I'm back from a maker of grounds-care machines that sells through dealers to road crews and contractors. Their customers mow embankments where nobody should ride or walk behind a mower. They want a remote-controlled tracked slope mower: battery-electric, 24 V, 550 mm cut, 3,000 rpm at the cutter.

What they ask for:

- **Volume:** 400 a year.
- **Slopes:** up to 45 degrees, driven across, up and down, at about 3 km/h.
- **Cut height:** set from the remote, anywhere from 25 to 160 mm. The banks are uneven and hide stones and stumps.
- **Working day:** 8 hours of light work on one charge, at a mean draw of 435 W.
- **Charging:** some crews charge the parked mower in the depot. Others leave it on site, where there is no socket. Both must be able to work. Anything that they lift routinely may weigh 35 kg at most, for two people.
- **Size:** it ships whole in their crate, 1,030 x 980 x 770 mm inside.
- **Mass:** 156 kg ready to work, transmitter included. Crews load it up ramps.
- **Stopping:** if the signal or the supply fails, or someone presses the stop button, it must hold still on the slope, and the cutter must stand within 3 s.
- **Cutter speed:** the mower standard allows 96 m/s at the tip.
- **Control range:** 100 m in open sight.
- **Surroundings:** outdoors, in rain, dust and wet cuttings.
- **Upkeep:** crews change wearing parts themselves, with hand tools.

Processes and suppliers are open.

# The design

## What a 45 degree bank asks

My mass list comes to 174 kg: chassis 42, tracks 16, wheels 19, sprockets 4, gear motors 16, deck 28, lift 8, battery 28, hood and electrics 13. I size everything for that, not for the 156 kg asked.

- **Climb:** 174 x 9.81 x sin 45° = 1,207 N. Rolling resistance, taken as 15% of the normal force, adds 181 N.
- **Crest:** the two middle rollers carry the whole machine, 853 N each. On a 45° side slope, with the centre of mass 305 mm up, the lower one takes 603 + 1,207 x 305 / 786 = 1,070 N, and about as much sideways.
- **Stump under the deck:** half the weight, 853 N, pushes the deck up. Under a corner, 288 mm from the middle, it is 1,707 N x 393 / 681 = 985 N.
- **Energy:** 435 W x 8 h = 3.5 kWh.

## Fitting a 550 mm cut into the crate

| Choice | Taken | Rejected | Why it loses |
|---|---|---|---|
| Deck | between the tracks | ahead of them | 910 mm of track plus 583 mm of deck is 1,493 mm; the crate has 1,030 |
| Track drive | sprocket raised to z 307 | sprocket at the rear wheel, z 113 | a 130 mm gear motor would hang 48 mm above the ground; raised, it has 242 |
| Reduction | planetary with spring brake | self-locking worm | self-locking means under 50% efficiency from standstill, so 1.74 N m x 40 gives under 35 N m; the slope alone needs 58 |
| Deck lift | four parallel arms | one hinge at the deck's rear | 135 mm of travel at a blade 286 mm from the hinge tilts the cut by 28° |
| Battery | lifts out, and has a charging socket on the machine | built in | crews without a socket on site couldn't charge it |

The deck is 576 wide and stands between side plates 612 apart. Inside its walls the 550 mm blade circle has 9 mm at each side and 7 mm at the rear.

## Tracks, wheels and drives

A rubber track, 148 wide with 35 links of 60 mm, runs round a raised sprocket and two idlers, which stand 684 mm apart. With 33 links they would stand 615 mm apart, and the machine would tip uphill at atan(307/305) = 45.2°; with 36 it would have 2 mm left in the crate. Whether a maker stocks 35 has to be asked. A roller stands between the idlers. Single wheels with 22 mm rims run between guide teeth 26 mm apart. There is no suspension. The end axles slide 70 mm in slots to tension the track.

The ten-tooth sprocket has a pitch radius of 95.5 mm:

- **Needed at 45°:** (1,207 + 181) N x 0.0955 m / 2 = 66 N m a side.
- **Given:** a 600 W motor at 3,300 rpm makes 1.74 N m. Times 40 and 0.9, that is 63 N m rated, with 130 N m peak. The steepest climb is therefore over the rating, and a creep makes it last: how long the motors bear 66 N m has to be asked of their maker.
- **Speed:** 3,300 / 40 x 0.6 m = 49.5 m/min, or 2.97 km/h.
- **Holding:** the 4 N m brake gives 160 N m at the sprocket, against 58.
- **Key at peak:** 130 N m on a 25 mm shaft is 10.4 kN. On 28 x 3 mm of flank that is 124 MPa.

## A deck that stays level and rides over stumps

Four bell cranks with 210 mm arms carry the deck. A cross tube joins the front pair, and a tie rod on each side moves the rear crank. An actuator pushes each front crank at a radius of 56 mm. On the level, near the top of travel, each needs 275 N x 0.209 m / 0.056 m / 2 = 513 N. With the nose 45° downhill, at the lowest cut, it is 275 N x 0.205 m / 0.0312 m / 2 = 903 N, and each is rated at 1,500 N. Their 45 mm stroke moves the cut from 20 to 180 mm. Self-locking screws hold the height.

Each actuator's front eye has 50 mm of slot. The deck hangs at one end of it and can rise over an obstacle. Just above the highest cut, a tail on each front crank lands on the front cross tube. Even from the lowest cut the pin has then run only 47 mm along the slot, so the tails always land first and spare the actuators. A slot of 25 mm would end first below a cut of about 100 mm, and each actuator would get some 2,100 N, over its rating.

With the nose uphill, the deck's own weight swings it up in these slots until the arms hang plumb. Level arms would give a cut of 198 mm, so at 45° it can't go below 198 - 210 x cos 45° = 50 mm, and 25 mm holds only up to some 34°. With the nose downhill the weight keeps the deck down. On the rope, that takes a hitch at the tail, which has to be added.

A stump under one rear corner, which lies outside its hanger and so adds 16%, can put up to 985 N x 1.16 x 210 / 56 = 4,300 N on one tie rod. An M8 rod 296 mm long would buckle at about 2,400 N, so the rods are 12 mm thick between their M8 ends and hold over 10,000 N.

The tie rods' bolts are the lift's weak link. The load sits 14 mm out from the crank and bends them with 4,300 N x 14 mm = 60 N m. An M8 bolt clamps with about 17,000 N, and its 14 mm spacer gapes from 17,000 N x 2.4 mm = 40 N m. A pin that is held on both sides of the rod end has to be designed, and the case tested.

The deck's end walls reach 5 mm below the blade, so the rubber skirts cannot swing into it.

## Blade and stopping

A 1,500 W motor drives the blade directly. Tip speed is π x 0.55 m x 50/s = 86 m/s. A spring brake of 4 N m closes when its supply fails: 0.027 kg m² x 314 rad/s / 4 N m = 2.1 s, plus the brake's own delay.

The stop button opens the coil of the main contactor, and lost signal stops everything. With the drive supply dead, all three brakes are on.

## Battery, electronics and leads

Seven cells of 145 Ah give 25.9 V and 3.76 kWh. Their box drops between flared bearers, and two hand latches hold it. Its outlet stands out further than the gap behind the box, so the box goes in one way round only.

Three motor drivers and the control board stand on an aluminium plate that closes the rear bay's bulkhead, so one side of the plate meets outside air. Two 92 mm fans blow in through filters, and the air leaves by louvres. The aerial stands outside the steel cover.

Main leads are 35 mm². Motors, actuators and lamps unplug at the bulkhead. The blade's cable hangs in a loop that follows the deck.

## Making 400 a year

This volume doesn't carry press tools, so most pieces are laser-cut, folded and welded in a jig. Welding pulls the sides about, so the crank pivots are drilled in line afterwards. The wheels come to 2,400 a year, enough for two casting patterns.

| Pieces | Material | Process |
|---|---|---|
| Side plates, track beams, deck | S235, 4 mm | laser, weld; beams and deck folded |
| Side rails, bearers | S235, 3 mm | laser, brake, weld |
| Cross tubes | S235, 2 mm wall | saw, weld |
| Cranks | S235, 8 mm | laser, weld to turned hubs |
| Hitch eyes | S235, 8 mm | laser, weld |
| Sprockets | S235, 12 mm | laser, weld; hub broached afterwards |
| Hood, bay, battery box | DC01, 1.5 to 2 mm | laser, brake; hood's crown rolled, rear panel punched |
| Idlers, rollers | cast iron | sand casting, turning |
| Axles, tie rods | C45 | turning |
| Axle and pin spacers | 11SMnPb30 | turning |
| Blade | 42CrMo4, 4 mm | laser, fold, harden, grind |
| Driver plate | 5052-H32, 6 mm | laser, tap |
| Skirts | EPDM, 4 mm | steel-rule die |

Tracks, gear motors, blade motor, actuators, bearings, cells, drivers and switchgear are bought.

## Assembly and upkeep

1. Weld the chassis, drill the pivots and coat it.
2. Bolt in the gear motors, then sprockets and wheels.
3. Fit cranks, actuators and tie rods. Raise the finished deck from below.
4. Fit the electronics and close the bay.
5. Fit the hood, then lower in the battery.
6. Work the tracks on with the idlers slid back, then tension them.

From below, one M10 bolt and two M8 screws free the blade. Skirts are held by M6 bolts and wheels by one M12 bolt each.

## Check against the brief

| Target | Verdict |
|---|---|
| 550 mm cut at 3,000 rpm, 24 V | met |
| 45° across | met standing still: with the centre of mass estimated 305 mm up, it tips at atan(393/305) = 52°; driving to be tested |
| 45° up and down | not shown yet: standing still it tips at atan(341/305) = 48° at a cut of 144 mm, at just over 47° at 180 and at about 49° from 65 mm down, but these are estimates with little in hand, so the centre of mass has to be measured; driving to be tested |
| About 3 km/h | met up to 25° of pitch, 2.97; missed on steeper climbs and descents, which it takes at a creep; question to the buyer: is that enough there, or may a bigger crate take a longer track? |
| Cut 25 to 160 mm | met, 20 to 180, on banks up to some 34° and with the nose downhill; missed with the nose uphill on steeper ones, where the deck swings up, at 45° to 50 mm; a hitch at the tail, for roped work with the nose downhill, has to be added |
| Stones and stumps | missed with M8 bolts at the tie rods' ends, which a stump under a rear corner can overload; that the deck gives way upward is to be tested, and so are the blade's blow on a stone and what it throws out |
| 8 h at 435 W | met with new cells, 3,755 Wh / 435 W = 8.6 h; missed once age or cold has taken more than 7% of their capacity. Question to the buyer: what loss must the day survive? 20% takes 168 Ah cells, about 3 kg more, which sit high and cost some 0.4° uphill; whether they fit the box is to be checked |
| Charging on and off the machine, lift of 35 kg | lift met, battery about 28 kg; charging stays open until a charger is chosen, with a second lead for use off the machine, which has the battery's plug and a 30 A fuse; neither is in the model yet |
| Crate | met, 1,011 x 934 x 594 mm |
| 156 kg | missed, about 174 kg; question to the buyer: is that acceptable, or are lighter wheels and chassis worth their price? 9 kg less in the wheels, 110 mm up, lifts the centre of mass from 305 to 316 mm and costs one of the three degrees in hand straight up and down |
| Holds on the slope | brakes met; grip to be tested |
| Cutter stands within 3 s | 2.1 s worked out; to be tested |
| Tip at most 96 m/s | met, 86 |
| 100 m range | to be tested; the body shades the aerial toward the front |
| Rain, dust, wet cuttings | to be tested; the gear motors and actuators stand in the open and are specified without an IP class, which has to be settled with their makers |
| Hand tools | met for blade, skirts, tracks, whole wheels and, held by one M10 bolt each, sprockets; missed for wheel bearings and crank bushes, which need a press; dealers must stock wheels and cranks with these fitted |

The slope is the weak point. Straight up or down the machine has some three degrees in hand, and the crate takes no longer track. A jolt can use them up, so the controller slows the machine there from 25° and allows 45° only with the deck low. Driving tests then show how far the creep can go. A 45° bank also needs a grip coefficient of 1.0, which wet grass may not give. Where a pull test shows too little, the mower must hang on a taut winch rope from the top of the bank, and the winch must hold too when signal or supply fails. The hitch holes at the nose serve only up and down; across, the tail would swing downhill, so there the rope goes to an eye at mid-length of the uphill side plate. It passes some 55 mm above the track, but would rub on it if it slanted more than about 45° toward the tail, so the winch has to be moved along the bank in time. Winch and rope have to be chosen for the full 1,207 N and for jerks. The model that follows has neither them nor the hitch at the tail nor the tie rods' stronger pins yet; all of these hold up its release. At full power, 140 A, the battery lasts about an hour.

design.py (build123d, millimetres) builds the pieces and their assembly, and ends with product, the parts list, where each made piece names the folder of its shop programs. Its other words: bodies: what moves as one, the first standing still; joins: how the copies of a body hold; joints: a tree, each at 0 in the pose drawn; stops: copies that meet at the end of a range; loops: pins that close a linkage; couples: gears, screws, belts and cables; cables: drawn only; order: each copy with the way it comes from, and how far; show: about six seconds of the product at work; yearly: how many are made in a year; spec: the ratings, loads, sizes and flows of such a product; drives: what moves each axis; tools: tool points with their payload. Part 1 of 4:

FILE: design.py
"""Radio-controlled tracked slope mower: 24 V, 550 mm cut. x points to the tail, y to the right-hand side, z up."""

from math import acos, asin, atan2, cos, degrees, dist, pi, radians, sin, sqrt, tan

from build123d import *


SIDES = (-1, 1)  # left, right
UP = (Align.CENTER, Align.CENTER, Align.MIN)
DOWN = (Align.CENTER, Align.CENTER, Align.MAX)


def polar(at, radius, angle):
    return at[0] + radius * cos(radians(angle)), at[1] + radius * sin(radians(angle))


def square(dx, dy, at=(0, 0)):
    return [(at[0] + i * dx / 2, at[1] + j * dy / 2) for i in SIDES for j in SIDES]


# Body; places in the side view are (x, z)
PLATE_T, SKIN_T = 4, 1.5
OUTER_Y = 310
INNER_Y = OUTER_Y - PLATE_T
NOSE_X, TAIL_X, TOP_Z = -484, 465, 580
CHIN_Z, BELLY_Z, KEEL_Z = 310, 296, 140
KEEL_X = (-283, 340)
SHOULDER_X, TAIL_Z, TAIL_LOW_Z = 362, 485, 347
NOTCH_X, NOTCH_Z = (25, 213), 510
WINDOW_X, SILL_Z, WINDOW_RIM = (-452, -150), 352, 28
HITCH, HITCH_D = (-408, 317), 18
HITCH_EYE, HITCH_EYE_SIZE = (43, 417), (80, 24, 18, 8)  # at mid-length, for a rope across the slope: root, distance out to the hole's centre, from there to the edge, thickness
FAN, FAN_SIZE, FAN_T, FAN_PITCH, FAN_BORE, FILTER_T = (369, 440), 92, 25, 82.5, 88, 9
CHARGE, CHARGE_SIZE, CHARGE_PITCH = (359, 517), (26, 18), 40
TAB_W, TAB_PLAY = 20, 0.3
RAIL_X, RAIL_H, RAIL_W, RAIL_T, RAIL_TABS = (-450, 160), 52, 20, 3, (-432, -128)
RAIL_Y = INNER_Y - RAIL_W
FRONT_TUBE, FRONT_TUBE_AT = (25, 40), (-433, 325)
REAR_TUBE, REAR_TUBE_AT = (40, 40), (310, 175)
TUBE_WALL, VENT_D = 2, 4

# Hood: an upright nose, a fold, and a rolled crown with a short flat at each end
HOOD_R, HOOD_SLOPES, HOOD_FLAT, HOOD_FOLD_R, HOOD_GAP = 860, (31, 6), 14, 3, 0.5
HOOD_ARC = (90 + HOOD_SLOPES[0], 90 + HOOD_SLOPES[1])
HOOD_CENTRE = (NOSE_X + HOOD_FLAT * cos(radians(HOOD_SLOPES[0])) + HOOD_R * sin(radians(HOOD_SLOPES[0])),
               TOP_Z - HOOD_FLAT * sin(radians(HOOD_SLOPES[1])) - HOOD_R * cos(radians(HOOD_SLOPES[1])))
HOOD_LENGTH = HOOD_FLAT + HOOD_R * radians(HOOD_ARC[0] - HOOD_ARC[1])
KNEE = polar(polar(HOOD_CENTRE, HOOD_R, HOOD_ARC[0]), -HOOD_FLAT, HOOD_SLOPES[0])
CHEEK_W, HOOD_SCREW_INSET, WELD_NUT = 24, 12, (14, 6.5, 10.5)  # DIN 929 M8: across flats, height, hole


def hood_angle(run):
    return HOOD_ARC[0] - degrees((run - HOOD_FLAT) / HOOD_R)


def on_hood(run, depth=0):
    """The place that lies `run` behind the hood's fold and `depth` under its skin."""
    return polar(HOOD_CENTRE, HOOD_R - depth, hood_angle(run))


HOOD_SCREWS = [(NOSE_X + HOOD_SCREW_INSET, z) for z in (346, 429)] + [on_hood(run, HOOD_SCREW_INSET) for run in (70, 224, 378)]
HOOD_PINS, HOOD_PIN, HOOD_NOTCH = [(NOSE_X + SKIN_T + CHEEK_W / 2, 324), on_hood(340, 20)], (8, 8), 8.6  # the hood rests on them
# Vents, as (run behind the fold, y, corner radius); those of SIDE_VENTS stand on both sides
CRESCENT_RUN, CRESCENT_Y = (35, 83), 146
MIDDLE_VENT = [(202, -86, 8), (241, -114, 6), (241, 114, 6), (202, 86, 8)]
SIDE_VENTS = [
    [(80, 115, 12), (162, 115, 12), (162, 211, 12), (118, 211, 40), (80, 185, 12)],
    [(201, 122, 5), (241, 168, 12), (241, 223, 10), (201, 223, 10)],
    *[[(run, 124, 13), (run + 41, 124, 13), (run + 41, 224, 13), (run, 224, 13)] for run in (255, 313)],
]
MESH_T, MESH_PITCH, MESH_HOLE = 0.8, 5, 3.2  # the weave is drawn as square holes
SIDE_MESH, CRESCENT_MESH, CRESCENT_CROP, MIDDLE_MESH = (110, 115), (60, 305), (45, 104), (50, 460)
SIDE_MESH_AT, CRESCENT_MESH_AT, MIDDLE_MESH_AT = [(121, 163), (304, 174)], 59, 221
LAMP_Y, LAMP_Z, LAMP_SIZE, LAMP_DEPTHS, LAMP_STUDS = 160, 392, (134, 78), (13, 28), 80
LAMP_SOCKET, LAMP_PLUG = (12, 10), (15, 3, 27)  # M12 x 1; the plug's diameter, and from where to where it lies behind the lamp
LAMP_LEAD_D, LEAD_MOUNTS = 5, [(-135, 415), (-436, 366)]  # each lamp's lead is tied to its side plate at both ends of the window, clear of the cranks
MOUNT_SIZE, MOUNT_BAND, MOUNT_RISE, MOUNT_RUN = (19, 19, 4), (2.5, 1), 7, 24  # the band's width and thickness; the lead's height over the plate, and its run on to a bend
MOUNT_SLOPE = degrees(atan2(LEAD_MOUNTS[0][1] - LEAD_MOUNTS[1][1], LEAD_MOUNTS[0][0] - LEAD_MOUNTS[1][0]))

# Running gear: rubber track 148 x 60 x 35
TRACK_Y, TRACK_W, TRACK_LINKS, TRACK_T, CORD_DEPTH = 393, 148, 35, 28, 11
TRACK_SECTION = [(0, 38), (3, TRACK_W / 2), (11, TRACK_W / 2), (15, 52), (15, 12), (22, 9)]  # (depth from the inside, y)
TREAD_LUG = [(-7, 14), (2, 15), (-2, 28), (9, 40), (20, 42), (19, 51), (7, 52), (1, 63), (-9, 61), (-2, 46), (-14, 30)]
TREAD_STEP = [(-23, 34), (-6, 34), (-2, 46), (-15, 49)]
GUIDE_GAP, GUIDE_H, POCKET = 26, 22, (34, 16, 19)
IDLER_R, ROLLER_R, RIM_W, RIM_T, WHEEL_HUB, WHEEL_WEB = 85, 75, 22, 9, (58, 40), (22, 7)
IDLER_Z, ROLLER_Z = TRACK_T + IDLER_R, TRACK_T + ROLLER_R
BEAM_X = 38
WHEELS = [(-300, IDLER_Z), (BEAM_X, ROLLER_Z), (384, IDLER_Z)]
BEARING, BEARING_SEAT = (17, 40, 12), 39.98  # 6203-2RS in an N7 seat
CIRCLIP_T, GROOVE_D, GROOVE_W = 1.75, 42.5, 1.85  # DIN 472 40
WHEEL_STACK, FORK_PLAY = 74, 0.5  # a fork is welded over a gauge that leaves this play, for its coat and for its bolt to take up
BEAM_T, BEAM_TOP, BEAM_LOW, BEAM_HALF, BEAM_DECK_HALF, BEAM_SPAN = 4, 161, 82, 385, 335, WHEEL_STACK + FORK_PLAY
BEAM_Y = TRACK_Y + BEAM_SPAN / 2 + BEAM_T
BEAM_CHEEK_Y = TRACK_Y - BEAM_SPAN / 2 - BEAM_T
SLOT_X, M12_HOLE = (287, 357), 12.5
BEAM_ROLLER_SLOT, BEAM_IDLER_CUT = (144, 42), (221, 48)
LUG_X, LUG_SIZE, LUG_T = 243, (30, 34), 8
STUD_OUT, STUD_L, EYE_REACH, EYE_W, EYE_T = 17, 125, 21, 30, 5
RIB_X, GUSSET_X, RIB_T = -252, 126, 6
SPROCKET, TEETH, SPROCKET_T, TOOTH_H, TOOTH_W = (236, 307), 10, 12, 17, (26, 12)
SPROCKET_ROOT = 84.5  # the cords run on 95.5: ten pitches of 60
SPROCKET_WINDOW, SPOKE_W = (36, 72), 24
SPROCKET_HUB, SPROCKET_SPIGOT, SPROCKET_HUB_Y = (55, 42), (45, 16), 361
DRIVE_SHAFT, DRIVE_KEY, DRIVE_NOSE, DRIVE_CIRCLE = 25, (8, 7, 36, 4, 3.3), 65, 100  # key DIN 6885: b, h, l, t1, t2
DRIVE_D, GEARBOX_L, DRIVE_MOTOR_L, BRAKE_SIZE, DRIVE_RATIO = 130, 90, 110, (87, 36), 40
END_WASHER = (37, 10.5, 6)
DRIVE_BOLTS = [polar((0, 0), DRIVE_CIRCLE / 2, 45 + 90 * k) for k in range(4)]

# Deck lift: a parallelogram of four bell cranks
PIVOTS = [(-363, 335), (-67, 335)]
ARM_L, ARM_DROOP = 210, 15
PIN_R, PIN_ANGLE, BAR_R, BAR_ANGLE, BAR_D = 56, 76, 86, 93, 22
ARM_END, PIN, BAR = polar((0, 0), ARM_L, -ARM_DROOP), polar((0, 0), PIN_R, PIN_ANGLE), polar((0, 0), BAR_R, BAR_ANGLE)
PINS = [(x + PIN[0], z + PIN[1]) for x, z in PIVOTS]
HANGERS = [(x + ARM_END[0], z + ARM_END[1]) for x, z in PIVOTS]
CRANK_T, CRANK_Y, LEVER_T, LEVER_Y, CRANK_BOSS, PIN_HOLE = 8, 251, 6, 280, 26, 8.3
PIVOT_BUSH, ARM_BUSH = (18, 24, 18, 30, 3), (14, 20, 10, 26, 3)  # bore, outside, length, flange, its thickness
CRANK_HUB, CRANK_HUB_Y, END_PLAY = (35, 42), 282.5, 0.5
SLEEVE_END_Y = CRANK_HUB_Y - CRANK_HUB[1] - PIVOT_BUSH[4] - END_PLAY
PIN_SPACER = (14, 8)
ROD_END, TIE_ROD_L = (22, 9, 12, 36, 16), 250  # M8: eye, its width, ball's width, length, thread
TIE_ROD = (12, 27)  # its diameter between the M8 ends, and their length
TIE_Y = CRANK_Y - CRANK_T - PIN_SPACER[1] - ROD_END[2] / 2
ACTUATOR_Y, ACTUATOR_FOOT, STROKE, ACTUATOR_EYE = 262.5, (-122, 362), 45, 20
EYE_HOLE, SLEEVE_D, LEVER_PLAY, FOOT_COLLAR = 12.2, 12, 0.3, (16, 8)
FLOAT = 50  # the slot in each rod's eye: the deck hangs on its rear end, and rides up over what it meets
CRANK_TAIL = polar((0, 0), 70, 153)  # lands on the front tube just above the highest cut
BRACKET_W, BRACKET_T, BRACKET_NOSE, BRACKET_BACK, BRACKET_DROP = 40, 5, 12, 26, 56
CUT_HEIGHT, CUT_LOW = 144, 20
DROOP_LOW = degrees(asin((CUT_HEIGHT - CUT_LOW - ARM_END[1]) / ARM_L))
ACTUATOR_L = dist(ACTUATOR_FOOT, PINS[0])
ACTUATOR_SHUT = dist(ACTUATOR_FOOT, polar(PIVOTS[0], PIN_R, PIN_ANGLE + ARM_DROOP - DROOP_LOW))
PISTON_X, PISTON = 70, (24, 12)

# Deck and blade
DECK_X, DECK_W, DECK_Z, DECK_H, DECK_T = (-422, 161), 576, 232, 102, 4
DECK_LIP = DECK_Z - CUT_HEIGHT + 5  # the end walls reach below the cut and keep the skirts out of the blade
DISCHARGE, DISCHARGE_Y, DISCHARGE_DROP = (90, 28), 225, 62  # in the rear wall's corners, far from the blade
BLADE_X, BLADE_ANGLE = -125, 30
EAR_T, EAR_Y, HANGER_L = 4, CRANK_Y + ARM_BUSH[4] + END_PLAY, 12
SKIRT_T, SKIRT_FLAPS, STRIP_H, STRIP_T = 4, 7, 30, 3
SKIRT_BOLTS, SKIRT_BOLT_DROP = [52 * k for k in range(-5, 6)], 20
STRIP_JOINT, STRIP_GAP = (SKIRT_BOLTS[3] + SKIRT_BOLTS[4]) / 2, 2
MOTOR_PLATE, MOTOR_PILOT, MOTOR_CIRCLE = (180, 6), 60, 130
MOTOR_BOLTS = [polar((0, 0), MOTOR_CIRCLE / 2, 45 + 90 * k) for k in range(4)]
MOTOR_Z, MOTOR_D, MOTOR_FINS_H, MOTOR_H = DECK_Z + MOTOR_PLATE[1], 150, 84, 108
GUARD = (80, 45)
BLADE_SHAFT, BLADE_KEY = 22, (6, 6, 32, 3.5, 2.8)
BLADE_HUB, BLADE_FLANGE, BLADE_SCREW_X = (40, 45), (78, 10), 30
BLADE_HALF, BLADE_W, BLADE_WAIST, BLADE_T, EDGE_X, EDGE_ANGLE, EDGE_LAND = 273, 64, 50, 4, 150, 30, 0.5
WING_X, WING_Y, WING_W, WING_ANGLE, WING_R = 195, 7, 26, 25, 8

# Battery: seven cells of 145 Ah in a lift-out box
BOX_X, BOX_SIZE, BOX_Z, LID_LIP, LID_PLAY = 114, (264, 608, 143), 433, 22, 0.7
BOX_TOP = BOX_Z + BOX_SIZE[2]
BOX_FLOOR, BOX_FRONT = BOX_Z + SKIN_T, BOX_X - BOX_SIZE[0] / 2
LID_SCREW_Y, LID_SCREW_X, LID_SCREW_DROP = (-218, 0, 218), (-80, 80), 12
BEARER_T, BEARER_W, BEARER_H, BEARER_PLAY, BEARER_TAB_X, FLARE, FLARE_ANGLE = 3, 48, 18, 1, 33, 17, 30
SEAT_PAD, SEAT_GAP = (36, 600, 4), 3  # the latches squeeze the foam to this, with about 400 N each
BEARER_X, BEARER_Z = BOX_SIZE[0] / 2 + BEARER_PLAY + BEARER_T, BOX_Z - SEAT_GAP - BEARER_T
HANDLE_Y, HANDLE_PLATE, HANDLE_AXIS, HANDLE_SIZE, HANDLE_WIRE = 236, (116, 46), (10, 7), (98, 54), 7
HANDLE_SCREWS = [(x, -14) for x in (-50, 50)] + [(x, -9) for x in (-20, 20)]
LATCH_Z, LATCH_SCREWS, KEEPER_Z, KEEPER_SCREWS = 492, square(33, 16), 548, [(0, -7), (0, 18)]  # the upper screw goes on into the lid
LATCH_PIVOT, BAIL_PIVOT, BAIL_TOP, TRUNNION = (6, 15), (-14, 14.5), (64, 8), (7, 24)  # (up, out) from the latch's middle: shut, it is 2 past centre
CELL, CELLS, POLE_X, POLE_H, FLOOR_PAD_T, POLE_COVER_T = (148, 79, 113), 7, 55, 4, 3, 10
CELL_X, CELL_Z = BOX_X + 6, BOX_FLOOR + FLOOR_PAD_T  # with the parts on its front wall, the box hangs level from its handles
SPACER_T, CELL_GAP = 2, 1.5  # the tie rods squeeze the foam between the cells
CELL_PITCH = CELL[1] + CELL_GAP
CELL_YS, STACK_L = [CELL_PITCH * (k - CELLS // 2) for k in range(CELLS)], CELLS * CELL_PITCH + CELL_GAP
END_PLATE, STACK_ROD_L, STACK_SCREW_X, STACK_THREAD = (178, 10, 110), 600, 50, 13
STACK_RODS, END_PLATE_Y = square(162, 70, (0, END_PLATE[2] / 2)), (STACK_L + END_PLATE[1]) / 2
POLE_Z, LINK, LINK_BOW, PALM_T, BARREL = CELL_Z + CELL[2] + POLE_H, (26, 2), (16, 9), 3, (14, 32)
OUTLET_Y, OUTLET_Z, OUTLET_SIZE, OUTLET_PITCH, OUTLET_IN, PLUG_POLE = 60, 485, (70, 32), 90, 28, 17.5
OUTLET_OUT, PLUG_SIZE = 20, (44, 28)  # the outlet stands out further than the gap behind the box, which so goes in one way round only
BMS_Y, BMS_SIZE, BMS_PITCH, FUSE_Y, FUSE_SIZE, FUSE_PITCH = -110, (96, 160, 28), 180, 175, (34, 70, 32), 90
TRANSMITTER_AT, TRANSMITTER_RISE, TRANSMITTER_TILT, TRANSMITTER_H, GIMBAL_AT = (138, -3), 12, 6, 44, (-12, 50)

# Rear bay
BAY_X, BAY_FLOOR, BAY_CHAMFER, BAY_LIP, BAY_T = (260, 445), 350, 35, 30, 1.5
SEAL, SEAL_GAP, LEDGE_T, LEDGE_RUN = (12, 4.5), 3, 2, 135
BAY_TOP = TOP_Z - SKIN_T - SEAL_GAP
BAY_WINDOW_Y, BAY_WINDOW_Z = (-189, 257), 440
LEAD_Z, GLAND_YS, GLAND_D, GLAND_BORE, SIGNAL_YS = 407, (17, 195), 25, 18, (235, 268)  # minus, plus; actuator, lamp
POWER_PLUG, SIGNAL_PLUG, SOCKET_IN, SOCKET_OUT = (30, 36, 80), (16, 20, 45), 12, (3, 14)  # thread, outside, length; a socket's flange and nose
CABLE_BAR_X, CABLE_BAR_H, CABLE_BAR_T, GROMMET_HOLE, GROMMET_BORE = 20, 32, 2, 25, 20
BAY_RAIL_T, COVER_RAIL, COVER_SCREW_YS, COVER_SCREW_X, COVER_X = 2, (26, 25), (-270, 0, 270), 302, 256
COVER_RAIL_X, BAY_RAIL_LOW, BAY_RAIL_RUN, SLOPE_SCREW_RUN = COVER_SCREW_X + 16, 458, 140, 131
PANEL_SCREW_ZS, PANEL_TOP, PANEL_HOLE, CONTROL_Z = (366, 470), 481, 22.3, 430
ISOLATOR_Y, BUTTON_YS, METER_Y = 230, (60, 20), -30
STOP_AT, AERIAL_AT = (94, 125), (82, -235)  # (run down the cover's slope, y)
SLOPE = degrees(atan2(TOP_Z - TAIL_Z, TAIL_X - SHOULDER_X))
LOUVRE, LOUVRE_YS, LOUVRE_ROWS, LOUVRE_PITCH = (60, 10, 4), (-195, -115), 5, 16
SINK_Y, SINK_Z, SINK_T = (-207, 275), (428, BAY_TOP), 6
SINK_X = BAY_X[0] + BAY_T + SINK_T
SINK_SCREWS = [(y, z) for y in (SINK_Y[0] + 9, SINK_Y[1] - 9) for z in (470, 560)]
EACH_SIGNAL = [s * y for s in SIDES for y in SIGNAL_YS]
DRIVER_YS, DRIVER_Z, DRIVER_SIZE, DRIVER_SCREWS = (-140, -35, 70), 506, (94, 108, 40), square(70, 122)
GROMMET_YS = (-287, DRIVER_YS[1], OUTLET_Y - PLUG_POLE, OUTLET_Y + PLUG_POLE, 287)
BOARD_AT, BOARD_SIZE, BOARD_T, STANDOFF_H = (193, 502), (130, 100), 1.6, 8
BOARD_HOLES = [(i * (BOARD_SIZE[0] / 2 - 5), j * (BOARD_SIZE[1] / 2 - 5)) for i in (-1, 0, 1) for j in SIDES]
SOCKET_ROW = 40
SOCKETS = {
    **{name: (u, -SOCKET_ROW) for name, u in (("left fan", -50), ("left lamp", -40), ("left actuator", -26.5), ("supply", -11), ("right actuator", 13), ("contactor", 27), ("right lamp", 38), ("right fan", 49))},
    **{name: (u, SOCKET_ROW) for name, u in (("left driver", -47), ("blade driver", -31), ("right driver", -15), ("receiver", 11), ("buttons", 23), ("charger", 34), ("stop", 46))},
}
BUS_AT, BUS_SIZE, BUS_PITCH = (345, -35), (44, 240, 18), 260
CONTACTOR_AT, CONTACTOR_SIZE, CONTACTOR_PITCH = (364, 135), (56, 56, 56), 72
FUSE_BOX_AT, FUSE_BOX_SIZE, FUSE_BOX_PITCH = (348, 242), (30, 44, 26), 60
DIODE_AT, DIODE_SIZE, DIODE_PITCH = (400, -170), (30, 44, 18), 60
RECEIVER_AT, RECEIVER_SIZE = (350, -235), (46, 26, 14)
FLOOR_SCREWS = [(x, y + s * pitch / 2) for (x, y), pitch in ((BUS_AT, BUS_PITCH), (FUSE_BOX_AT, FUSE_BOX_PITCH), (DIODE_AT, DIODE_PITCH)) for s in SIDES]
FLOOR_SCREWS += [(CONTACTOR_AT[0] + s * CONTACTOR_PITCH / 2, CONTACTOR_AT[1]) for s in SIDES]
CLINCH_HOLE = {4: 5.4, 5: 6.4, 6: 8.7}


# ---------------------------------------------------------------- sketch helpers


def outline(corners):
    """A face through corners (x, y) or (x, y, radius); ("via", x, y) between two corners bends that side into an arc."""
    spots = []
    for before, corner, after in zip(corners[-1:] + corners[:-1], corners, corners[1:] + corners[:1]):
        if corner[0] == "via":
            spots.append((Vector(corner[1:]), True))
        elif len(corner) == 2:
            spots.append((Vector(corner), False))
        else:
            at, radius = Vector(corner[:2]), corner[2]
            back, on = (Vector(before[:2]) - at).normalized(), (Vector(after[:2]) - at).normalized()
            half = acos(back.dot(on)) / 2
            crown = at + (back + on).normalized() * (radius / sin(half) - radius)
            spots += [(at + back * (radius / tan(half)), False), (crown, True), (at + on * (radius / tan(half)), False)]
    edges = []
    for (a, a_via), (b, b_via), (c, _) in zip(spots, spots[1:] + spots[:1], spots[2:] + spots[:2]):
        if not a_via and (b - a).length > 1e-6:
            edges.append(Edge.make_three_point_arc(a, b, c) if b_via else Edge.make_line(a, b))
    face = Face(Wire(edges))
    return face if face.normal_at().Z > 0 else -face


def bent(path, t, radius):
    """The section of a sheet whose one face follows path, with the metal on the left and this inside radius in its bends."""
    ways = [atan2(b[1] - a[1], b[0] - a[0]) for a, b in zip(path, path[1:])]
    near, far = [], []
    for point, before, after in zip(path, ways[:1] + ways, ways + ways[-1:]):
        turn = (after - before + pi) % (2 * pi) - pi
        inner = polar(point, t / cos(turn / 2), degrees(before + turn / 2) + 90)
        near.append((*point, radius + t * (turn > 0)) if turn else point)
        far.append((*inner, radius + t * (turn < 0)) if turn else inner)
    return outline(near + far[::-1])


def wrap_angles(circles):
    """For circles (x, y, r) in anticlockwise order: the angles at which a taut band meets and leaves each."""
    leaves = [degrees(atan2(b[1] - a[1], b[0] - a[0]) - acos((a[2] - b[2]) / dist(a[:2], b[:2]))) for a, b in zip(circles, circles[1:] + circles[:1])]
    return [(meets, meets + (leave - meets) % 360) for meets, leave in zip(leaves[-1:] + leaves[:-1], leaves)]


def wrapped(*circles):
    """The face inside a taut band round the circles."""
    corners = []
    for (x, y, r), (a, b) in zip(circles, wrap_angles(list(circles))):
        corners += [polar((x, y), r, a), ("via", *polar((x, y), r, (a + b) / 2)), polar((x, y), r, b)]
    return outline(corners)


def holes(places, d):
    """Cuts round holes in the sketch being drawn."""
    add([Face(Wire.make_circle(d / 2)).moved(Location(place)) for place in places], mode=Mode.SUBTRACT)


def bores(places, way, d, depth):
    """Cuts holes along `way` in the part being built, from depth before each place to depth behind it."""
    add([Solid.make_cylinder(d / 2, 2 * depth, Plane(Vector(place) - Vector(way) * depth, z_dir=way)) for place in places], mode=Mode.SUBTRACT)


def turned(corners):
    """A solid of revolution about z, from corners (r, z)."""
    return Solid.revolve(Plane.XZ * outline(corners), 360, Axis.Z)


def ring(outside, bore, length, lead=0.5):
    """A bush from z = 0 up, with its edges broken."""
    o, i = outside / 2, bore / 2
    return turned([(i, lead), (i + lead, 0), (o - lead, 0), (o, lead), (o, length - lead), (o - lead, length), (i + lead, length), (i, length - lead)])


def tray(size, lip, t, reach):
    """A sheet box, open upward, on z = 0: walls size[2] high at its y ends and `lip` high at its x ends; given a `reach`, the tall walls run on to close the corners, and the low ones stop that far short of them."""
    (x, y, high), zone = (size[0] / 2, size[1] / 2, size[2]), 2 * t
    with BuildPart() as box:
        extrude(Plane.YZ * bent([(-y, high), (-y, 0), (y, 0), (y, high)], t, t), x - zone - t / 2, both=True)
        extrude(Plane.XZ * bent([(-x, lip), (-x, 0), (x, 0), (x, lip)], t, t), y - zone - t / 2, both=True)
        if reach:
            with Locations(*[(0, s * (y - t / 2), zone + t) for s in SIDES]):
                Box(2 * x, t, high - zone - t, align=UP)
            with Locations(*[(s * (x - t / 2), 0, zone + t) for s in SIDES]):
                Box(t, 2 * (y - t - reach), lip - zone - t, align=UP)
    return box.part


# ---------------------------------------------------------------- chassis


def hood_line(depth):
    """Corners of the hood's profile at a depth under its skin, from the fold to the rear edge."""
    knee = polar(KNEE, depth / cos(radians(90 - HOOD_SLOPES[0]) / 2), (HOOD_SLOPES[0] - 90) / 2)
    radius = HOOD_FOLD_R + SKIN_T - depth
    crown = [("via", *on_hood(HOOD_LENGTH / 2, depth)), on_hood(HOOD_LENGTH, depth), polar(on_hood(HOOD_LENGTH, depth), HOOD_FLAT, HOOD_SLOPES[1])]
    return [(*knee, radius), on_hood(HOOD_FLAT, depth), *crown] if radius > 0 else [knee, *crown]


def side_plate(charge_port):
    with BuildPart() as plate:
        with BuildSketch():
            add(outline([
                (NOSE_X + 16, BELLY_Z, 20), (NOSE_X, CHIN_Z, 6), *hood_line(0),
                (NOTCH_X[0], TOP_Z, 8), (NOTCH_X[0], NOTCH_Z, 8), (NOTCH_X[1], NOTCH_Z, 8), (NOTCH_X[1], TOP_Z, 8),
                (SHOULDER_X, TOP_Z, 4), (TAIL_X, TAIL_Z, 4), (TAIL_X, TAIL_LOW_Z, 4), (TAIL_X - 42, TAIL_LOW_Z, 40),
                (KEEL_X[1], KEEL_Z, 10), (KEEL_X[0], KEEL_Z, 10), (KEEL_X[0], BELLY_Z, 42)]))
            front, rear = WINDOW_X
            add(outline([
                (front, 432), (front, 392, 4), (front + 20, 390, 20), (front + 42, SILL_Z, 8), (rear, SILL_Z, 10), (rear, 462, 5), (-180, 468),
                ("via", -211, 491), (-227, 526), on_hood(278, WINDOW_RIM), ("via", *on_hood(150, WINDOW_RIM)), on_hood(30, WINDOW_RIM)]), mode=Mode.SUBTRACT)
            holes(HOOD_SCREWS, 9)
            holes(PIVOTS, M12_HOLE)
            holes([HITCH], HITCH_D)
            holes([SPROCKET], DRIVE_NOSE + 0.4)
            holes([(SPROCKET[0] + x, SPROCKET[1] + z) for x, z in DRIVE_BOLTS], 9)
            holes([FAN], FAN_BORE)
            holes(square(FAN_PITCH, FAN_PITCH, FAN), 4.5)
            holes([(BOX_X + x, LATCH_Z + z) for x, z in LATCH_SCREWS], 4)
            with Locations(*[(x, SILL_Z - RAIL_T / 2) for x in RAIL_TABS], *[(BOX_X + s * (BEARER_X - BEARER_TAB_X), BEARER_Z + BEARER_T / 2) for s in SIDES]):
                Rectangle(TAB_W + TAB_PLAY, RAIL_T + TAB_PLAY, mode=Mode.SUBTRACT)  # slots for the tabs of rail and bearers
            if charge_port:
                with Locations(CHARGE):
                    RectangleRounded(*CHARGE_SIZE, 4, mode=Mode.SUBTRACT)
                holes([(CHARGE[0] + s * CHARGE_PITCH / 2, CHARGE[1]) for s in SIDES], 4.5)
        extrude(amount=PLATE_T)
    return plate.part


def make_left_plate():
    return side_plate(True)


def make_right_plate():
    return side_plate(False)


def make_left_rail():
    """A channel that closes on the side plate; y = 0 is the back of its web."""
    low = SILL_Z - RAIL_H
    with BuildPart() as rail:
        extrude(Plane.YZ.offset(RAIL_X[0]) * bent([(-RAIL_W, low), (0, low), (0, SILL_Z), (-RAIL_W, SILL_Z)], RAIL_T, RAIL_T), RAIL_X[1] - RAIL_X[0], dir=(1, 0, 0))
        with Locations(*[(x, -RAIL_W, SILL_Z) for x in RAIL_TABS]):
            Box(TAB_W, 2 * (PLATE_T - 0.5), RAIL_T, align=DOWN)
        bores([(x, 0, z) for x, z in PIVOTS], (0, 1, 0), PIVOT_BUSH[0], RAIL_T)  # second support of the pivot sleeves
        bores([(HITCH[0], 0, HITCH[1])], (0, 1, 0), HITCH_D, RAIL_T)
    return rail.part


def make_right_rail():
    return mirror(make_left_rail(), Plane.XZ)


def cross_tube(size, half):
    with BuildPart() as tube:
        with BuildSketch(Plane.XZ):
            RectangleRounded(*size, 2 * TUBE_WALL)
            RectangleRounded(size[0] - 2 * TUBE_WALL, size[1] - 2 * TUBE_WALL, TUBE_WALL, mode=Mode.SUBTRACT)
        extrude(amount=half, both=True)
        bores([(0, 0, -size[1] / 2)], (0, 0, 1), VENT_D, 2 * TUBE_WALL)
    return tube.part


def make_front_tube():
    return cross_tube(FRONT_TUBE, RAIL_Y)


def make_rear_tube():
    return cross_tube(REAR_TUBE, INNER_Y)


def beam_flank(top):
    """The side of a track beam, with the slots of the end axles and the roller's hole."""
    nose_r = IDLER_Z - BEAM_LOW
    with BuildSketch() as flank:
        with Locations((0, IDLER_Z)):
            SlotOverall(2 * BEAM_HALF, 2 * nose_r)
        add(outline([(-BEAM_DECK_HALF, IDLER_Z), (BEAM_DECK_HALF, IDLER_Z), (BEAM_DECK_HALF, top), (-BEAM_DECK_HALF, top)]))
        with Locations(*[(s * sum(SLOT_X) / 2, IDLER_Z) for s in SIDES]):
            SlotCenterToCenter(SLOT_X[1] - SLOT_X[0], M12_HOLE, mode=Mode.SUBTRACT)
        holes([(0, ROLLER_Z)], M12_HOLE)
    return flank.sketch


def make_track_beam():
    """y = 0 is the outer face; the top reaches in to the side plate."""
    width, centre, fold = BEAM_Y - OUTER_Y, BEAM_Y - TRACK_Y, BEAM_TOP - 2 * BEAM_T
    with BuildPart() as beam:
        extrude(Plane.YZ * bent([(width, BEAM_TOP), (0, BEAM_TOP), (0, fold - BEAM_T)], BEAM_T, BEAM_T), BEAM_DECK_HALF, both=True)
        extrude(Plane.XZ * beam_flank(fold), BEAM_T, dir=(0, 1, 0))
        with BuildSketch(Plane.XY.offset(BEAM_TOP)):
            with Locations((0, centre)):
                SlotOverall(*BEAM_ROLLER_SLOT)
            with Locations(*[(s * (BEAM_IDLER_CUT[0] + 100), centre) for s in SIDES]):
                SlotOverall(200, BEAM_IDLER_CUT[1])
        extrude(amount=-BEAM_T, mode=Mode.SUBTRACT)
    return beam.part


def make_beam_cheek():
    with BuildPart() as cheek:
        extrude(beam_flank(BEAM_TOP - BEAM_T), BEAM_T)
    return cheek.part


def make_tension_lug():
    with BuildPart() as lug:
        with BuildSketch():
            add(outline([(0, -LUG_SIZE[1] / 2), (LUG_SIZE[0], -LUG_SIZE[1] / 2, 3), (LUG_SIZE[0], LUG_SIZE[1] / 2, 3), (0, LUG_SIZE[1] / 2)]))
            holes([(STUD_OUT, 0)], 11)
        extrude(amount=LUG_T / 2, both=True)
    return lug.part


def make_front_rib():
    """Waisted where the track passes."""
    with BuildPart() as rib:
        extrude(outline([(0, BEAM_TOP), (26, BEAM_TOP), (26, BEAM_TOP + 8, 4), (6, 192, 6), (6, 246, 6), (17, 258, 6), (6, SILL_Z - 4, 2), (0, SILL_Z - 4)]), RIB_T / 2, both=True)
    return rib.part


def make_rear_gusset():
    with BuildPart() as gusset:
        extrude(outline([(0, BEAM_TOP), (58, BEAM_TOP), (58, BEAM_TOP + 8, 4), (8, BELLY_Z, 4), (0, BELLY_Z)]), RIB_T / 2, both=True)
    return gusset.part


def make_hitch_eye():
    """Lies flat; x = 0 is its root on the side plate."""
    root, out, rim, t = HITCH_EYE_SIZE
    with BuildPart() as eye:
        with BuildSketch():
            add(outline([(0, -root / 2), (out + rim, -rim, 12), (out + rim, rim, 12), (0, root / 2)]))
            holes([(out, 0)], HITCH_D)
        extrude(amount=t / 2, both=True)
    return eye.part


def make_bearer():
    """An angle that cradles one long edge of the battery box and is flared to lead it in; a tab at each end locates it in the side plates."""
    with BuildPart() as bearer:
        extrude(Plane.XZ * bent([polar((0, BEARER_H), FLARE, 90 + FLARE_ANGLE), (0, BEARER_H), (0, 0), (BEARER_W, 0)], BEARER_T, BEARER_T), INNER_Y, both=True)
        with Locations((BEARER_TAB_X, 0, 0)):
            Box(TAB_W, 2 * (OUTER_Y - 0.5), BEARER_T, align=UP)
    return bearer.part


def make_seat_pad():
    with BuildPart() as pad:
        Box(*SEAT_PAD, align=UP)
    return pad.part


def make_actuator_bracket():
    """A fork about the actuator's rear pin, folded about an upright web; either leg can lie flat on a rail."""
    half, nose = BRACKET_W / 2, BRACKET_NOSE
    with BuildPart() as bracket:
        extrude(Plane.XY.offset(-BRACKET_DROP) * bent([(-nose, -half), (BRACKET_BACK, -half), (BRACKET_BACK, half), (-nose, half)], BRACKET_T, BRACKET_T), BRACKET_DROP + nose)
        leg = outline([(-nose, nose, 8), (-nose, -nose, 8), (-2, -BRACKET_DROP, 3), (2 * BRACKET_BACK, -BRACKET_DROP), (2 * BRACKET_BACK, nose)])
        extrude(Plane.XZ * leg, BRACKET_W, both=True, mode=Mode.INTERSECT)
        bores([(0, 0, 0)], (0, 1, 0), PIN_HOLE, BRACKET_W)
    return bracket.part


# ---------------------------------------------------------------- hood


def hood_plane(run, y=0, depth=0):
    """Tangent to the hood: x runs toward the tail, z stands off the skin."""
    (x, z), angle = on_hood(run, depth), radians(hood_angle(run))
    return Plane((x, y, z), x_dir=(sin(angle), 0, -cos(angle)), z_dir=(cos(angle), 0, sin(angle)))


def hood_band(near, far, low):
    """The band between two depths under the hood's skin, from z = low on the nose."""
    return outline([(NOSE_X + near, low), *hood_line(near), *hood_line(far)[::-1], (NOSE_X + far, low)])


def make_hood():
    vents = [outline([(CRESCENT_RUN[0], -CRESCENT_Y), (CRESCENT_RUN[0] + 3, -CRESCENT_Y), ("via", CRESCENT_RUN[1], 0), (CRESCENT_RUN[0] + 3, CRESCENT_Y), (CRESCENT_RUN[0], CRESCENT_Y)]), outline(MIDDLE_VENT)]
    vents += [outline([(run, s * y, r) for run, y, r in vent]) for vent in SIDE_VENTS for s in SIDES]
    with BuildPart() as hood:
        extrude(Plane.XZ * hood_band(0, SKIN_T, CHIN_Z), INNER_Y - HOOD_GAP, both=True)
        for vent in vents:
            run = vent.bounding_box().center().X
            extrude(hood_plane(run) * Pos(-run, 0) * vent, 6, both=True, mode=Mode.SUBTRACT)
        bores([(NOSE_X, s * LAMP_Y + k * LAMP_STUDS / 2, LAMP_Z) for s in SIDES for k in SIDES], (1, 0, 0), 5.5, 2 * SKIN_T)
        bores([(NOSE_X, s * LAMP_Y, LAMP_Z) for s in SIDES], (1, 0, 0), LAMP_SOCKET[0] + 1, 2 * SKIN_T)
    return hood.part


def make_hood_cheek():
    with BuildPart() as cheek:
        with BuildSketch():
            add(hood_band(SKIN_T, SKIN_T + CHEEK_W, HOOD_PINS[0][1] - 8))
            holes(HOOD_SCREWS, WELD_NUT[2])
            with Locations(*[(x, z - CHEEK_W / 2) for x, z in HOOD_PINS]):
                SlotCenterToCenter(CHEEK_W, HOOD_NOTCH, rotation=90, mode=Mode.SUBTRACT)
        extrude(amount=PLATE_T)
    return cheek.part


def make_mesh(size, crop=(2, 2)):
    """Its two rear corners are cropped."""
    (x, y), (along, across) = (side / 2 for side in size), (round(side / MESH_PITCH) - 2 for side in size)
    edge = [(-x, y), (x - crop[0], y), (x, y - crop[1])]
    places = [((i - (along - 1) / 2) * MESH_PITCH, (j - (across - 1) / 2) * MESH_PITCH) for i in range(along) for j in range(across)]
    gaps = [Wire.make_rect(MESH_HOLE, MESH_HOLE).moved(Pos(u, v)) for u, v in places if (x - u - MESH_HOLE) / crop[0] + (y - abs(v) - MESH_HOLE) / crop[1] > 1]
    with BuildPart() as mesh:
        extrude(Face(outline(edge + [(u, -v) for u, v in edge[::-1]]).outer_wire(), gaps), MESH_T, dir=(0, 0, -1))
    return mesh.part


def mesh_place(run, y, size):
    """A patch of mesh lies as a chord under the hood."""
    return Location(hood_plane(run, y, HOOD_R - sqrt((HOOD_R - SKIN_T) ** 2 - (size[0] / 2) ** 2)))


def make_lamp_housing():
    with BuildPart() as housing:
        with BuildSketch():
            RectangleRounded(*LAMP_SIZE, 20)
        extrude(amount=LAMP_DEPTHS[0])
        fillet(housing.edges().group_by(Axis.Z)[-1], 3)
        with Locations(*[(s * LAMP_STUDS / 2, 0) for s in SIDES]):
            Cylinder(2.5, 12, align=DOWN)
        Cylinder(LAMP_SOCKET[0] / 2, LAMP_SOCKET[1], align=DOWN)
    return housing.part


def make_lamp_surround():
    with BuildPart() as surround:
        with BuildSketch(Plane.XY.offset(LAMP_DEPTHS[0])):
            RectangleRounded(LAMP_SIZE[0] - 10, LAMP_SIZE[1] - 12, 15)
        extrude(amount=LAMP_DEPTHS[1] - LAMP_DEPTHS[0])
        fillet(surround.edges().group_by(Axis.Z)[-1], 4)
        with BuildSketch(Plane.XY.offset(LAMP_DEPTHS[0])):
            with Locations((0, -7)):
                RectangleRounded(94, 44, 6)
        extrude(amount=LAMP_DEPTHS[1], mode=Mode.SUBTRACT)
    return surround.part


def make_lamp_lens():
    with BuildPart() as lens:
        with BuildSketch(Plane.XY.offset(LAMP_DEPTHS[0])):
            with Locations((0, -7)):
                RectangleRounded(94, 44, 6)
        extrude(amount=LAMP_DEPTHS[1] - LAMP_DEPTHS[0] - 1)
        with Locations((0, -7, LAMP_DEPTHS[1] - 1.5)):
            with GridLocations(14, 13, 6, 3):
                Cone(2, 3.5, 0.5, align=UP, mode=Mode.SUBTRACT)
    return lens.part


# ---------------------------------------------------------------- running gear

TRACK_CIRCLES = [(*SPROCKET, SPROCKET_ROOT), (*WHEELS[0], IDLER_R), (*WHEELS[2], IDLER_R)]
TRACK_WRAPS = wrap_angles(TRACK_CIRCLES)
TOOTH_ANGLE = TRACK_WRAPS[0][0] + 22  # where one tooth stands in its pocket


def track_stations(phase):
    """One plane a link on the track's inside: x along the track, y across it, z outward. Phase 0 is a sprocket pocket."""
    legs = []
    for k, ((x, z, r), (meets, leaves)) in enumerate(zip(TRACK_CIRCLES, TRACK_WRAPS)):
        following = TRACK_CIRCLES[(k + 1) % 3]
        legs.append((radians(leaves - meets) * (r + CORD_DEPTH), (x, z), r, meets, True))
        legs.append((dist(polar((x, z), r, leaves), polar(following, following[2], leaves)), (x, z), r, leaves, False))
    length = sum(leg[0] for leg in legs)
    stations = []
    for link in range(TRACK_LINKS):
        run = (radians(TOOTH_ANGLE - TRACK_WRAPS[0][0]) * (SPROCKET_ROOT + CORD_DEPTH) + (link + phase) * length / TRACK_LINKS) % length
        for span, centre, r, angle, curved in legs:
            if run < span:
                break
            run -= span
        angle += degrees(run / (r + CORD_DEPTH)) if curved else 0
        at = polar(polar(centre, r, angle), 0 if curved else run, angle + 90)
        stations.append(Plane((*at, 0), x_dir=(*polar((0, 0), 1, angle - 90), 0), z_dir=(*polar((0, 0), 1, angle), 0)))
    return stations


def make_track():
    """Steel cores and cords lie inside the rubber and aren't drawn."""
    section = outline(TRACK_SECTION + [(depth, -y) for depth, y in TRACK_SECTION[::-1]])
    with BuildPart() as link:
        for shape, top in ((TREAD_LUG, TRACK_T), (TREAD_STEP, TRACK_T - 9)):
            for turn in (0, 180):
                extrude(Pos(0, 0, top) * Rot(0, 0, turn) * outline(shape), top - 7, dir=(0, 0, -1), taper=-14)
        for s in SIDES:
            with BuildSketch(Plane.XY.offset(2)) as root:
                with Locations((0, s * (GUIDE_GAP / 2 + 8))):
                    Rectangle(26, 16)
            with BuildSketch(Plane.XY.offset(-GUIDE_H)) as tip:
                with Locations((0, s * (GUIDE_GAP / 2 + 7))):
                    Rectangle(14, 8)
            loft()
    pocket = Solid.make_box(POCKET[0], POCKET[1], POCKET[2] + 6, Plane((-POCKET[0] / 2, -POCKET[1] / 2, -6)))
    with BuildPart() as track:
        for k, ((x, z, r), (meets, leaves)) in enumerate(zip(TRACK_CIRCLES, TRACK_WRAPS)):
            start, end = (Plane((*polar((x, z), r, a), 0), x_dir=(*polar((0, 0), 1, a), 0), z_dir=(*polar((0, 0), 1, a - 90), 0)) for a in (meets, leaves))
            following = TRACK_CIRCLES[(k + 1) % 3]
            add(Solid.revolve(start * section, leaves - meets, Axis((x, z, 0), (0, 0, 1))))
            add(Solid.extrude(end * section, Vector(polar(following, following[2], leaves)) - end.origin))
        add([station * solid for station in track_stations(0.5) for solid in link.solids()])
        add([station * pocket for station in track_stations(0)], mode=Mode.SUBTRACT)
        split(bisect_by=Plane.XZ, keep=Keep.BOTTOM)  # the lugs give where they meet the floor
    return track.part


def wheel_profile(radius, stock=0):
    """Half the section of a wheel, from its bore outward; stock is what the lathe takes off the casting."""
    hub_r, hub_z, rim_r = WHEEL_HUB[0] / 2, WHEEL_HUB[1] / 2 + stock, radius - RIM_T
    draft = tan(radians(3))
    return [(hub_r - draft * (hub_z - WHEEL_WEB[0] / 2), hub_z), (hub_r, WHEEL_WEB[0] / 2, 4), (rim_r - 4, WHEEL_WEB[1] / 2, 4), (rim_r + stock / 2, RIM_W / 2 + stock)]


def wheel(radius):
    half = wheel_profile(radius) + [(radius - 1.5, RIM_W / 2), (radius, RIM_W / 2 - 1.5)]
    seat, clip = BEARING_SEAT / 2, WHEEL_HUB[1] / 2 - BEARING[2]
    bore = [(seat, clip - GROOVE_W), (GROOVE_D / 2, clip - GROOVE_W), (GROOVE_D / 2, clip), (seat, clip), (seat, WHEEL_HUB[1] / 2 - 0.8), (seat + 0.8, WHEEL_HUB[1] / 2)]
    side = bore + half
    with BuildPart() as body:
        add(turned(side + [(c[0], -c[1], *c[2:]) for c in side[::-1]]))
    return body.part


def make_idler():
    return wheel(IDLER_R)


def make_roller():
    return wheel(ROLLER_R)


AXLE_HALF, AXLE_COLLAR, AXLE_D = WHEEL_STACK / 2 - 0.5, (22, WHEEL_HUB[1] / 2 - BEARING[2]), BEARING[0] - 0.01


def make_axle():
    side = [(M12_HOLE / 2, AXLE_HALF), (AXLE_D / 2 - 0.5, AXLE_HALF), (AXLE_D / 2, AXLE_HALF - 0.5), (AXLE_D / 2, AXLE_COLLAR[1]), (AXLE_COLLAR[0] / 2, AXLE_COLLAR[1])]
    with BuildPart() as axle:
        add(turned(side + [(r, -z) for r, z in side[::-1]]))
    return axle.part


SPACER_BORE, SPACER_COLLAR = 17.25, (28, 6)  # the collar bridges the slot in the beam
AXLE_SPACER_STEPS = [SPACER_COLLAR, (AXLE_COLLAR[0], (WHEEL_STACK - WHEEL_HUB[1]) / 2)]


def make_axle_spacer():
    with BuildPart() as spacer:
        add(turned(hub_profile(SPACER_BORE, AXLE_SPACER_STEPS, 0.3, 0.3)))
    return spacer.part


def make_tension_eye():
    """Lies under the axle bolt's head; the stud is screwed into its upright leg and welded."""
    with BuildPart() as eye:
        extrude(Plane.XZ * bent([(-EYE_W / 2, 0), (EYE_REACH + EYE_T, 0), (EYE_REACH + EYE_T, STUD_OUT + 13)], EYE_T, EYE_T), EYE_W / 2, both=True)
        fillet(eye.edges().filter_by(Axis.Z).group_by(Axis.X)[0], 12)
        bores([(0, 0, 0)], (0, 0, 1), M12_HOLE, EYE_T)
        bores([(EYE_REACH, 0, STUD_OUT)], (1, 0, 0), 10, EYE_T)
    return eye.part


def make_sprocket():
    root, tip = sqrt(SPROCKET_ROOT**2 - (TOOTH_W[0] / 2) ** 2), SPROCKET_ROOT + TOOTH_H
    with BuildPart() as sprocket:
        with BuildSketch():
            Circle(SPROCKET_ROOT)
            with PolarLocations(0, TEETH):
                add(outline([(root, -TOOTH_W[0] / 2), (tip, -TOOTH_W[1] / 2, 3), (tip, TOOTH_W[1] / 2, 3), (root, TOOTH_W[0] / 2)]))
            with BuildSketch(mode=Mode.PRIVATE) as windows:
                Circle(SPROCKET_WINDOW[1])
                Circle(SPROCKET_WINDOW[0], mode=Mode.SUBTRACT)
                with PolarLocations(0, 2, 0, 180):
                    Rectangle(2 * tip, SPOKE_W, mode=Mode.SUBTRACT)
                fillet(windows.vertices(), 12)
            add(windows.sketch, mode=Mode.SUBTRACT)
            holes([(0, 0)], SPROCKET_SPIGOT[0] + 0.3)
        extrude(amount=SPROCKET_T / 2, both=True)
    return sprocket.part


def keyed_bore(d, key, length):
    """Cuts a bore with its keyway toward +x, from z = 0 up."""
    bores([(0, 0, 0)], (0, 0, 1), d, length)
    add(Solid.make_box(d / 2 + key[4], key[0], length, Plane((0, -key[0] / 2, 0))), mode=Mode.SUBTRACT)


def hub_profile(bore, steps, edge=1, lead=0.5):
    """Corners (r, z) of a hub from z = 0 up: steps are (diameter, top), the larger first."""
    (d0, z0), (d1, z1) = steps
    return [(bore / 2, lead), (bore / 2 + lead, 0), (d0 / 2 - edge, 0), (d0 / 2, edge), (d0 / 2, z0), (d1 / 2, z0), (d1 / 2, z1 - edge), (d1 / 2 - edge, z1), (bore / 2 + lead, z1), (bore / 2, z1 - lead)]


SPROCKET_HUB_STEPS = [(SPROCKET_HUB[0], SPROCKET_HUB[1] - SPROCKET_SPIGOT[1]), (SPROCKET_SPIGOT[0], SPROCKET_HUB[1])]


def make_sprocket_hub():
    with BuildPart() as hub:
        add(turned(hub_profile(DRIVE_SHAFT, SPROCKET_HUB_STEPS)))
        keyed_bore(DRIVE_SHAFT, DRIVE_KEY, SPROCKET_HUB[1])
    return hub.part


def make_key(key):
    with BuildPart() as part:
        with BuildSketch(Plane.YZ):
            SlotOverall(key[2], key[0] - 0.02, rotation=90)
        extrude(amount=key[1])
    return part.part


def key_seat(d, key, z):
    """Cuts the seat of a key in a shaft along z."""
    seat = wrapped((0, (key[0] - key[2]) / 2, key[0] / 2), (0, (key[2] - key[0]) / 2, key[0] / 2))
    add(Solid.extrude(Plane.YZ.offset(d / 2 - key[3]) * Pos(0, z) * seat, (key[1], 0, 0)), mode=Mode.SUBTRACT)


# The gear motor's origin is its flange face; z points out through the side plate. Its gear teeth aren't drawn
HUB_SEAT = SPROCKET_HUB_Y - INNER_Y
DRIVE_SHAFT_END = HUB_SEAT + SPROCKET_HUB[1] - 1
DRIVE_TAIL = -GEARBOX_L - DRIVE_MOTOR_L
DRIVE_GLAND = (-107, INNER_Y + DRIVER_YS[0])  # its end, from the axis and in from the flange

def make_gearbox():
    with BuildPart() as gearbox:
        add(turned([
            (16.05, HUB_SEAT - 3), (DRIVE_NOSE / 2 - 3, HUB_SEAT - 3), (DRIVE_NOSE / 2, HUB_SEAT - 6), (DRIVE_NOSE / 2, 0), (DRIVE_D / 2 - 1, 0), (DRIVE_D / 2, -1), (DRIVE_D / 2, -20),
            (57, -26), (57, -GEARBOX_L + 14), (DRIVE_D / 2, -GEARBOX_L + 10), (DRIVE_D / 2, -GEARBOX_L), (7.55, -GEARBOX_L), (7.55, -GEARBOX_L + 10), (46, -GEARBOX_L + 10), (46, -24), (16.05, -24)]))
        bores([(x, y, 0) for x, y in DRIVE_BOLTS], (0, 0, 1), 8, 19)
    return gearbox.part


def make_gearbox_output():
    shaft = DRIVE_SHAFT / 2 - 0.005
    with BuildPart() as output:
        add(turned([(0, DRIVE_SHAFT_END), (shaft - 1, DRIVE_SHAFT_END), (shaft, DRIVE_SHAFT_END - 1), (shaft, HUB_SEAT), (16, HUB_SEAT), (16, -24.1), (45, -24.1), (45, -GEARBOX_L + 10.1), (7.55, -GEARBOX_L + 10.1), (7.55, -59), (0, -59)]))
        key_seat(DRIVE_SHAFT, DRIVE_KEY, HUB_SEAT + 20)
        bores([(0, 0, DRIVE_SHAFT_END)], (0, 0, 1), 10, 27)
    return output.part


def finned(d, root, count, length):
    """A motor's ribbed shell, from z = 0 up."""
    with BuildPart() as shell:
        with BuildSketch():
            Circle(root / 2)
            with PolarLocations((d + root) / 4 - 1, count):
                Rectangle((d - root) / 2 + 2, 3)
        extrude(amount=length)
    return shell.part


def make_drive_motor():
    with BuildPart() as motor:
        with Locations((0, 0, DRIVE_TAIL)):
            Cylinder(DRIVE_D / 2 - 7, DRIVE_MOTOR_L, align=UP)
        add(Pos(0, 0, DRIVE_TAIL + 20) * finned(DRIVE_D, DRIVE_D - 14, 32, DRIVE_MOTOR_L - 36))
        with Locations((DRIVE_GLAND[0] + 36, 0, -DRIVE_GLAND[1])):
            Box(36, 40, 44)  # terminal box, with its gland toward the nose
        with Locations((DRIVE_GLAND[0], 0, -DRIVE_GLAND[1])):
            Cylinder(12, 20, rotation=(0, 90, 0), align=UP)
        with Locations((0, 0, DRIVE_TAIL + 12)):
            Cylinder(52, DRIVE_MOTOR_L - 24, align=UP, mode=Mode.SUBTRACT)
        bores([(0, 0, DRIVE_TAIL)], (0, 0, 1), 15.1, DRIVE_MOTOR_L)
    return motor.part


def make_drive_stator():
    with BuildPart() as stator:
        add(Pos(0, 0, DRIVE_TAIL + 28) * ring(104, 61, 54, 3))
    return stator.part


def make_drive_rotor():
    with BuildPart() as rotor:
        add(turned([(0, -60), (7.5, -60), (7.5, -GEARBOX_L - 12.1), (11, -GEARBOX_L - 12.1), (11, DRIVE_TAIL + 80), (30, DRIVE_TAIL + 80), (30, DRIVE_TAIL + 30), (11, DRIVE_TAIL + 30),
                    (11, DRIVE_TAIL + 12.1), (7.5, DRIVE_TAIL + 12.1), (7.5, DRIVE_TAIL - 28), (0, DRIVE_TAIL - 28)]))
    return rotor.part


def make_brake():
    """Springs close it when its coil is dead. It stands on its motor's end shield, z = 0; its disc and hub aren't drawn."""
    with BuildPart() as brake:
        Cylinder(BRAKE_SIZE[0] / 2, BRAKE_SIZE[1], align=UP)
        chamfer(brake.edges().sort_by(Axis.Z)[-1], 3)
        bores([(0, 0, 0)], (0, 0, 1), 15.1, 30)
    return brake.part


# ---------------------------------------------------------------- deck lift


def crank_sketch(arm, bar):
    with BuildSketch() as crank:
        add(wrapped((0, 0, CRANK_BOSS), (34, 14, 12), (*BAR, BAR_D / 2 + 8)) if bar else wrapped((0, 0, CRANK_BOSS), (*PIN, 14)))
        if arm:
            add(wrapped((0, 0, CRANK_BOSS), (*ARM_END, 18)))
            holes([ARM_END], ARM_BUSH[1])
        if arm and bar:
            add(wrapped((0, CRANK_BOSS, 12), (*CRANK_TAIL, 8)))
        if bar:
            holes([BAR], BAR_D + 0.3)
        holes([(0, 0)], CRANK_HUB[0] + 0.3)
        holes([PIN], PIN_HOLE)
    return crank.sketch


def make_front_crank():
    with BuildPart() as crank:
        extrude(crank_sketch(arm=True, bar=True), CRANK_T)
    return crank.part


def make_rear_crank():
    with BuildPart() as crank:
        extrude(crank_sketch(arm=True, bar=False), CRANK_T)
    return crank.part


def make_lift_lever():
    with BuildPart() as lever:
        extrude(crank_sketch(arm=False, bar=True), LEVER_T)
    return lever.part


def make_crank_hub():
    with BuildPart() as hub:
        add(ring(CRANK_HUB[0], PIVOT_BUSH[1], CRANK_HUB[1]))
    return hub.part


def make_cross_bar():
    with BuildPart() as bar:
        with BuildSketch(Plane.XZ):
            Circle(BAR_D / 2)
            Circle(BAR_D / 2 - TUBE_WALL, mode=Mode.SUBTRACT)
        extrude(amount=CRANK_HUB_Y, both=True)
    return bar.part


PIVOT_SLEEVE = (PIVOT_BUSH[0] - 0.1, M12_HOLE, INNER_Y - SLEEVE_END_Y)


def make_pivot_sleeve():
    with BuildPart() as sleeve:
        add(ring(*PIVOT_SLEEVE, 0.3))
    return sleeve.part


def make_pin_spacer():
    with BuildPart() as spacer:
        add(ring(PIN_SPACER[0], PIN_HOLE, PIN_SPACER[1], 0.3))
    return spacer.part


# The actuator's eyes and the arms' bushes turn on sleeves, which take the clamp of their bolts.
HANGER_SLEEVE = (ARM_BUSH[0] - 0.06, PIN_HOLE, HANGER_L)
LEVER_SLEEVE = (SLEEVE_D, PIN_HOLE, LEVER_Y - LEVER_T - CRANK_Y - LEVER_PLAY)
FOOT_SLEEVE_STEPS = [FOOT_COLLAR, (SLEEVE_D, BRACKET_W - 2 * BRACKET_T - FORK_PLAY)]


def make_hanger_sleeve():
    with BuildPart() as sleeve:
        add(ring(*HANGER_SLEEVE, 0.3))
    return sleeve.part


def make_lever_sleeve():
    with BuildPart() as sleeve:
        add(ring(*LEVER_SLEEVE, 0.3))
    return sleeve.part


def make_foot_sleeve():
    with BuildPart() as sleeve:
        add(turned(hub_profile(PIN_HOLE, FOOT_SLEEVE_STEPS, 0.3, 0.3)))
    return sleeve.part


# The actuator's origin is its rear pin, which lies along z; the rod points to +x and the motor lies at +y.
def make_actuator_housing():
    with BuildPart() as housing:
        case = wrapped((0, 0, 19), (40, 0, 20))
        extrude(Plane.YZ.offset(15) * case, 28, dir=(1, 0, 0))
        fillet(housing.edges().group_by(Axis.X)[0], 4)
        for x in (27, 37):  # seams of the gear case's cover and middle plate
            extrude(Plane.YZ.offset(x) * (case - wrapped((0, 0, 18.2), (40, 0, 19.2))), 1, dir=(1, 0, 0), mode=Mode.SUBTRACT)
        extrude(wrapped((0, 0, 10), (14, 0, 10)), ACTUATOR_EYE / 2, both=True)
        with BuildSketch(Plane.YZ.offset(43)):
            RectangleRounded(36, 32, 11)
        extrude(amount=99)
        add([Solid.make_cylinder(4, 6, Plane((54, 9, s * 13), z_dir=(0, 0, s))) for s in SIDES])  # screw heads
        bores([(0, 0, 0)], (0, 0, 1), EYE_HOLE, ACTUATOR_EYE)
        bores([(142, 0, 0)], (1, 0, 0), ACTUATOR_EYE + 0.1, 142 - PISTON_X)
        bores([(PISTON_X + (STROKE + PISTON[1]) / 2, 0, 0)], (1, 0, 0), PISTON[0] + 0.1, (STROKE + PISTON[1]) / 2)
    return housing.part


def make_actuator_cap():
    with BuildPart() as cap:
        with BuildSketch(Plane.YZ.offset(142)):
            RectangleRounded(38, 34, 13)
        extrude(amount=12)
        chamfer(cap.edges().group_by(Axis.X)[-1], 3)
        bores([(142, 0, 0)], (1, 0, 0), ACTUATOR_EYE + 0.1, 12)
    return cap.part
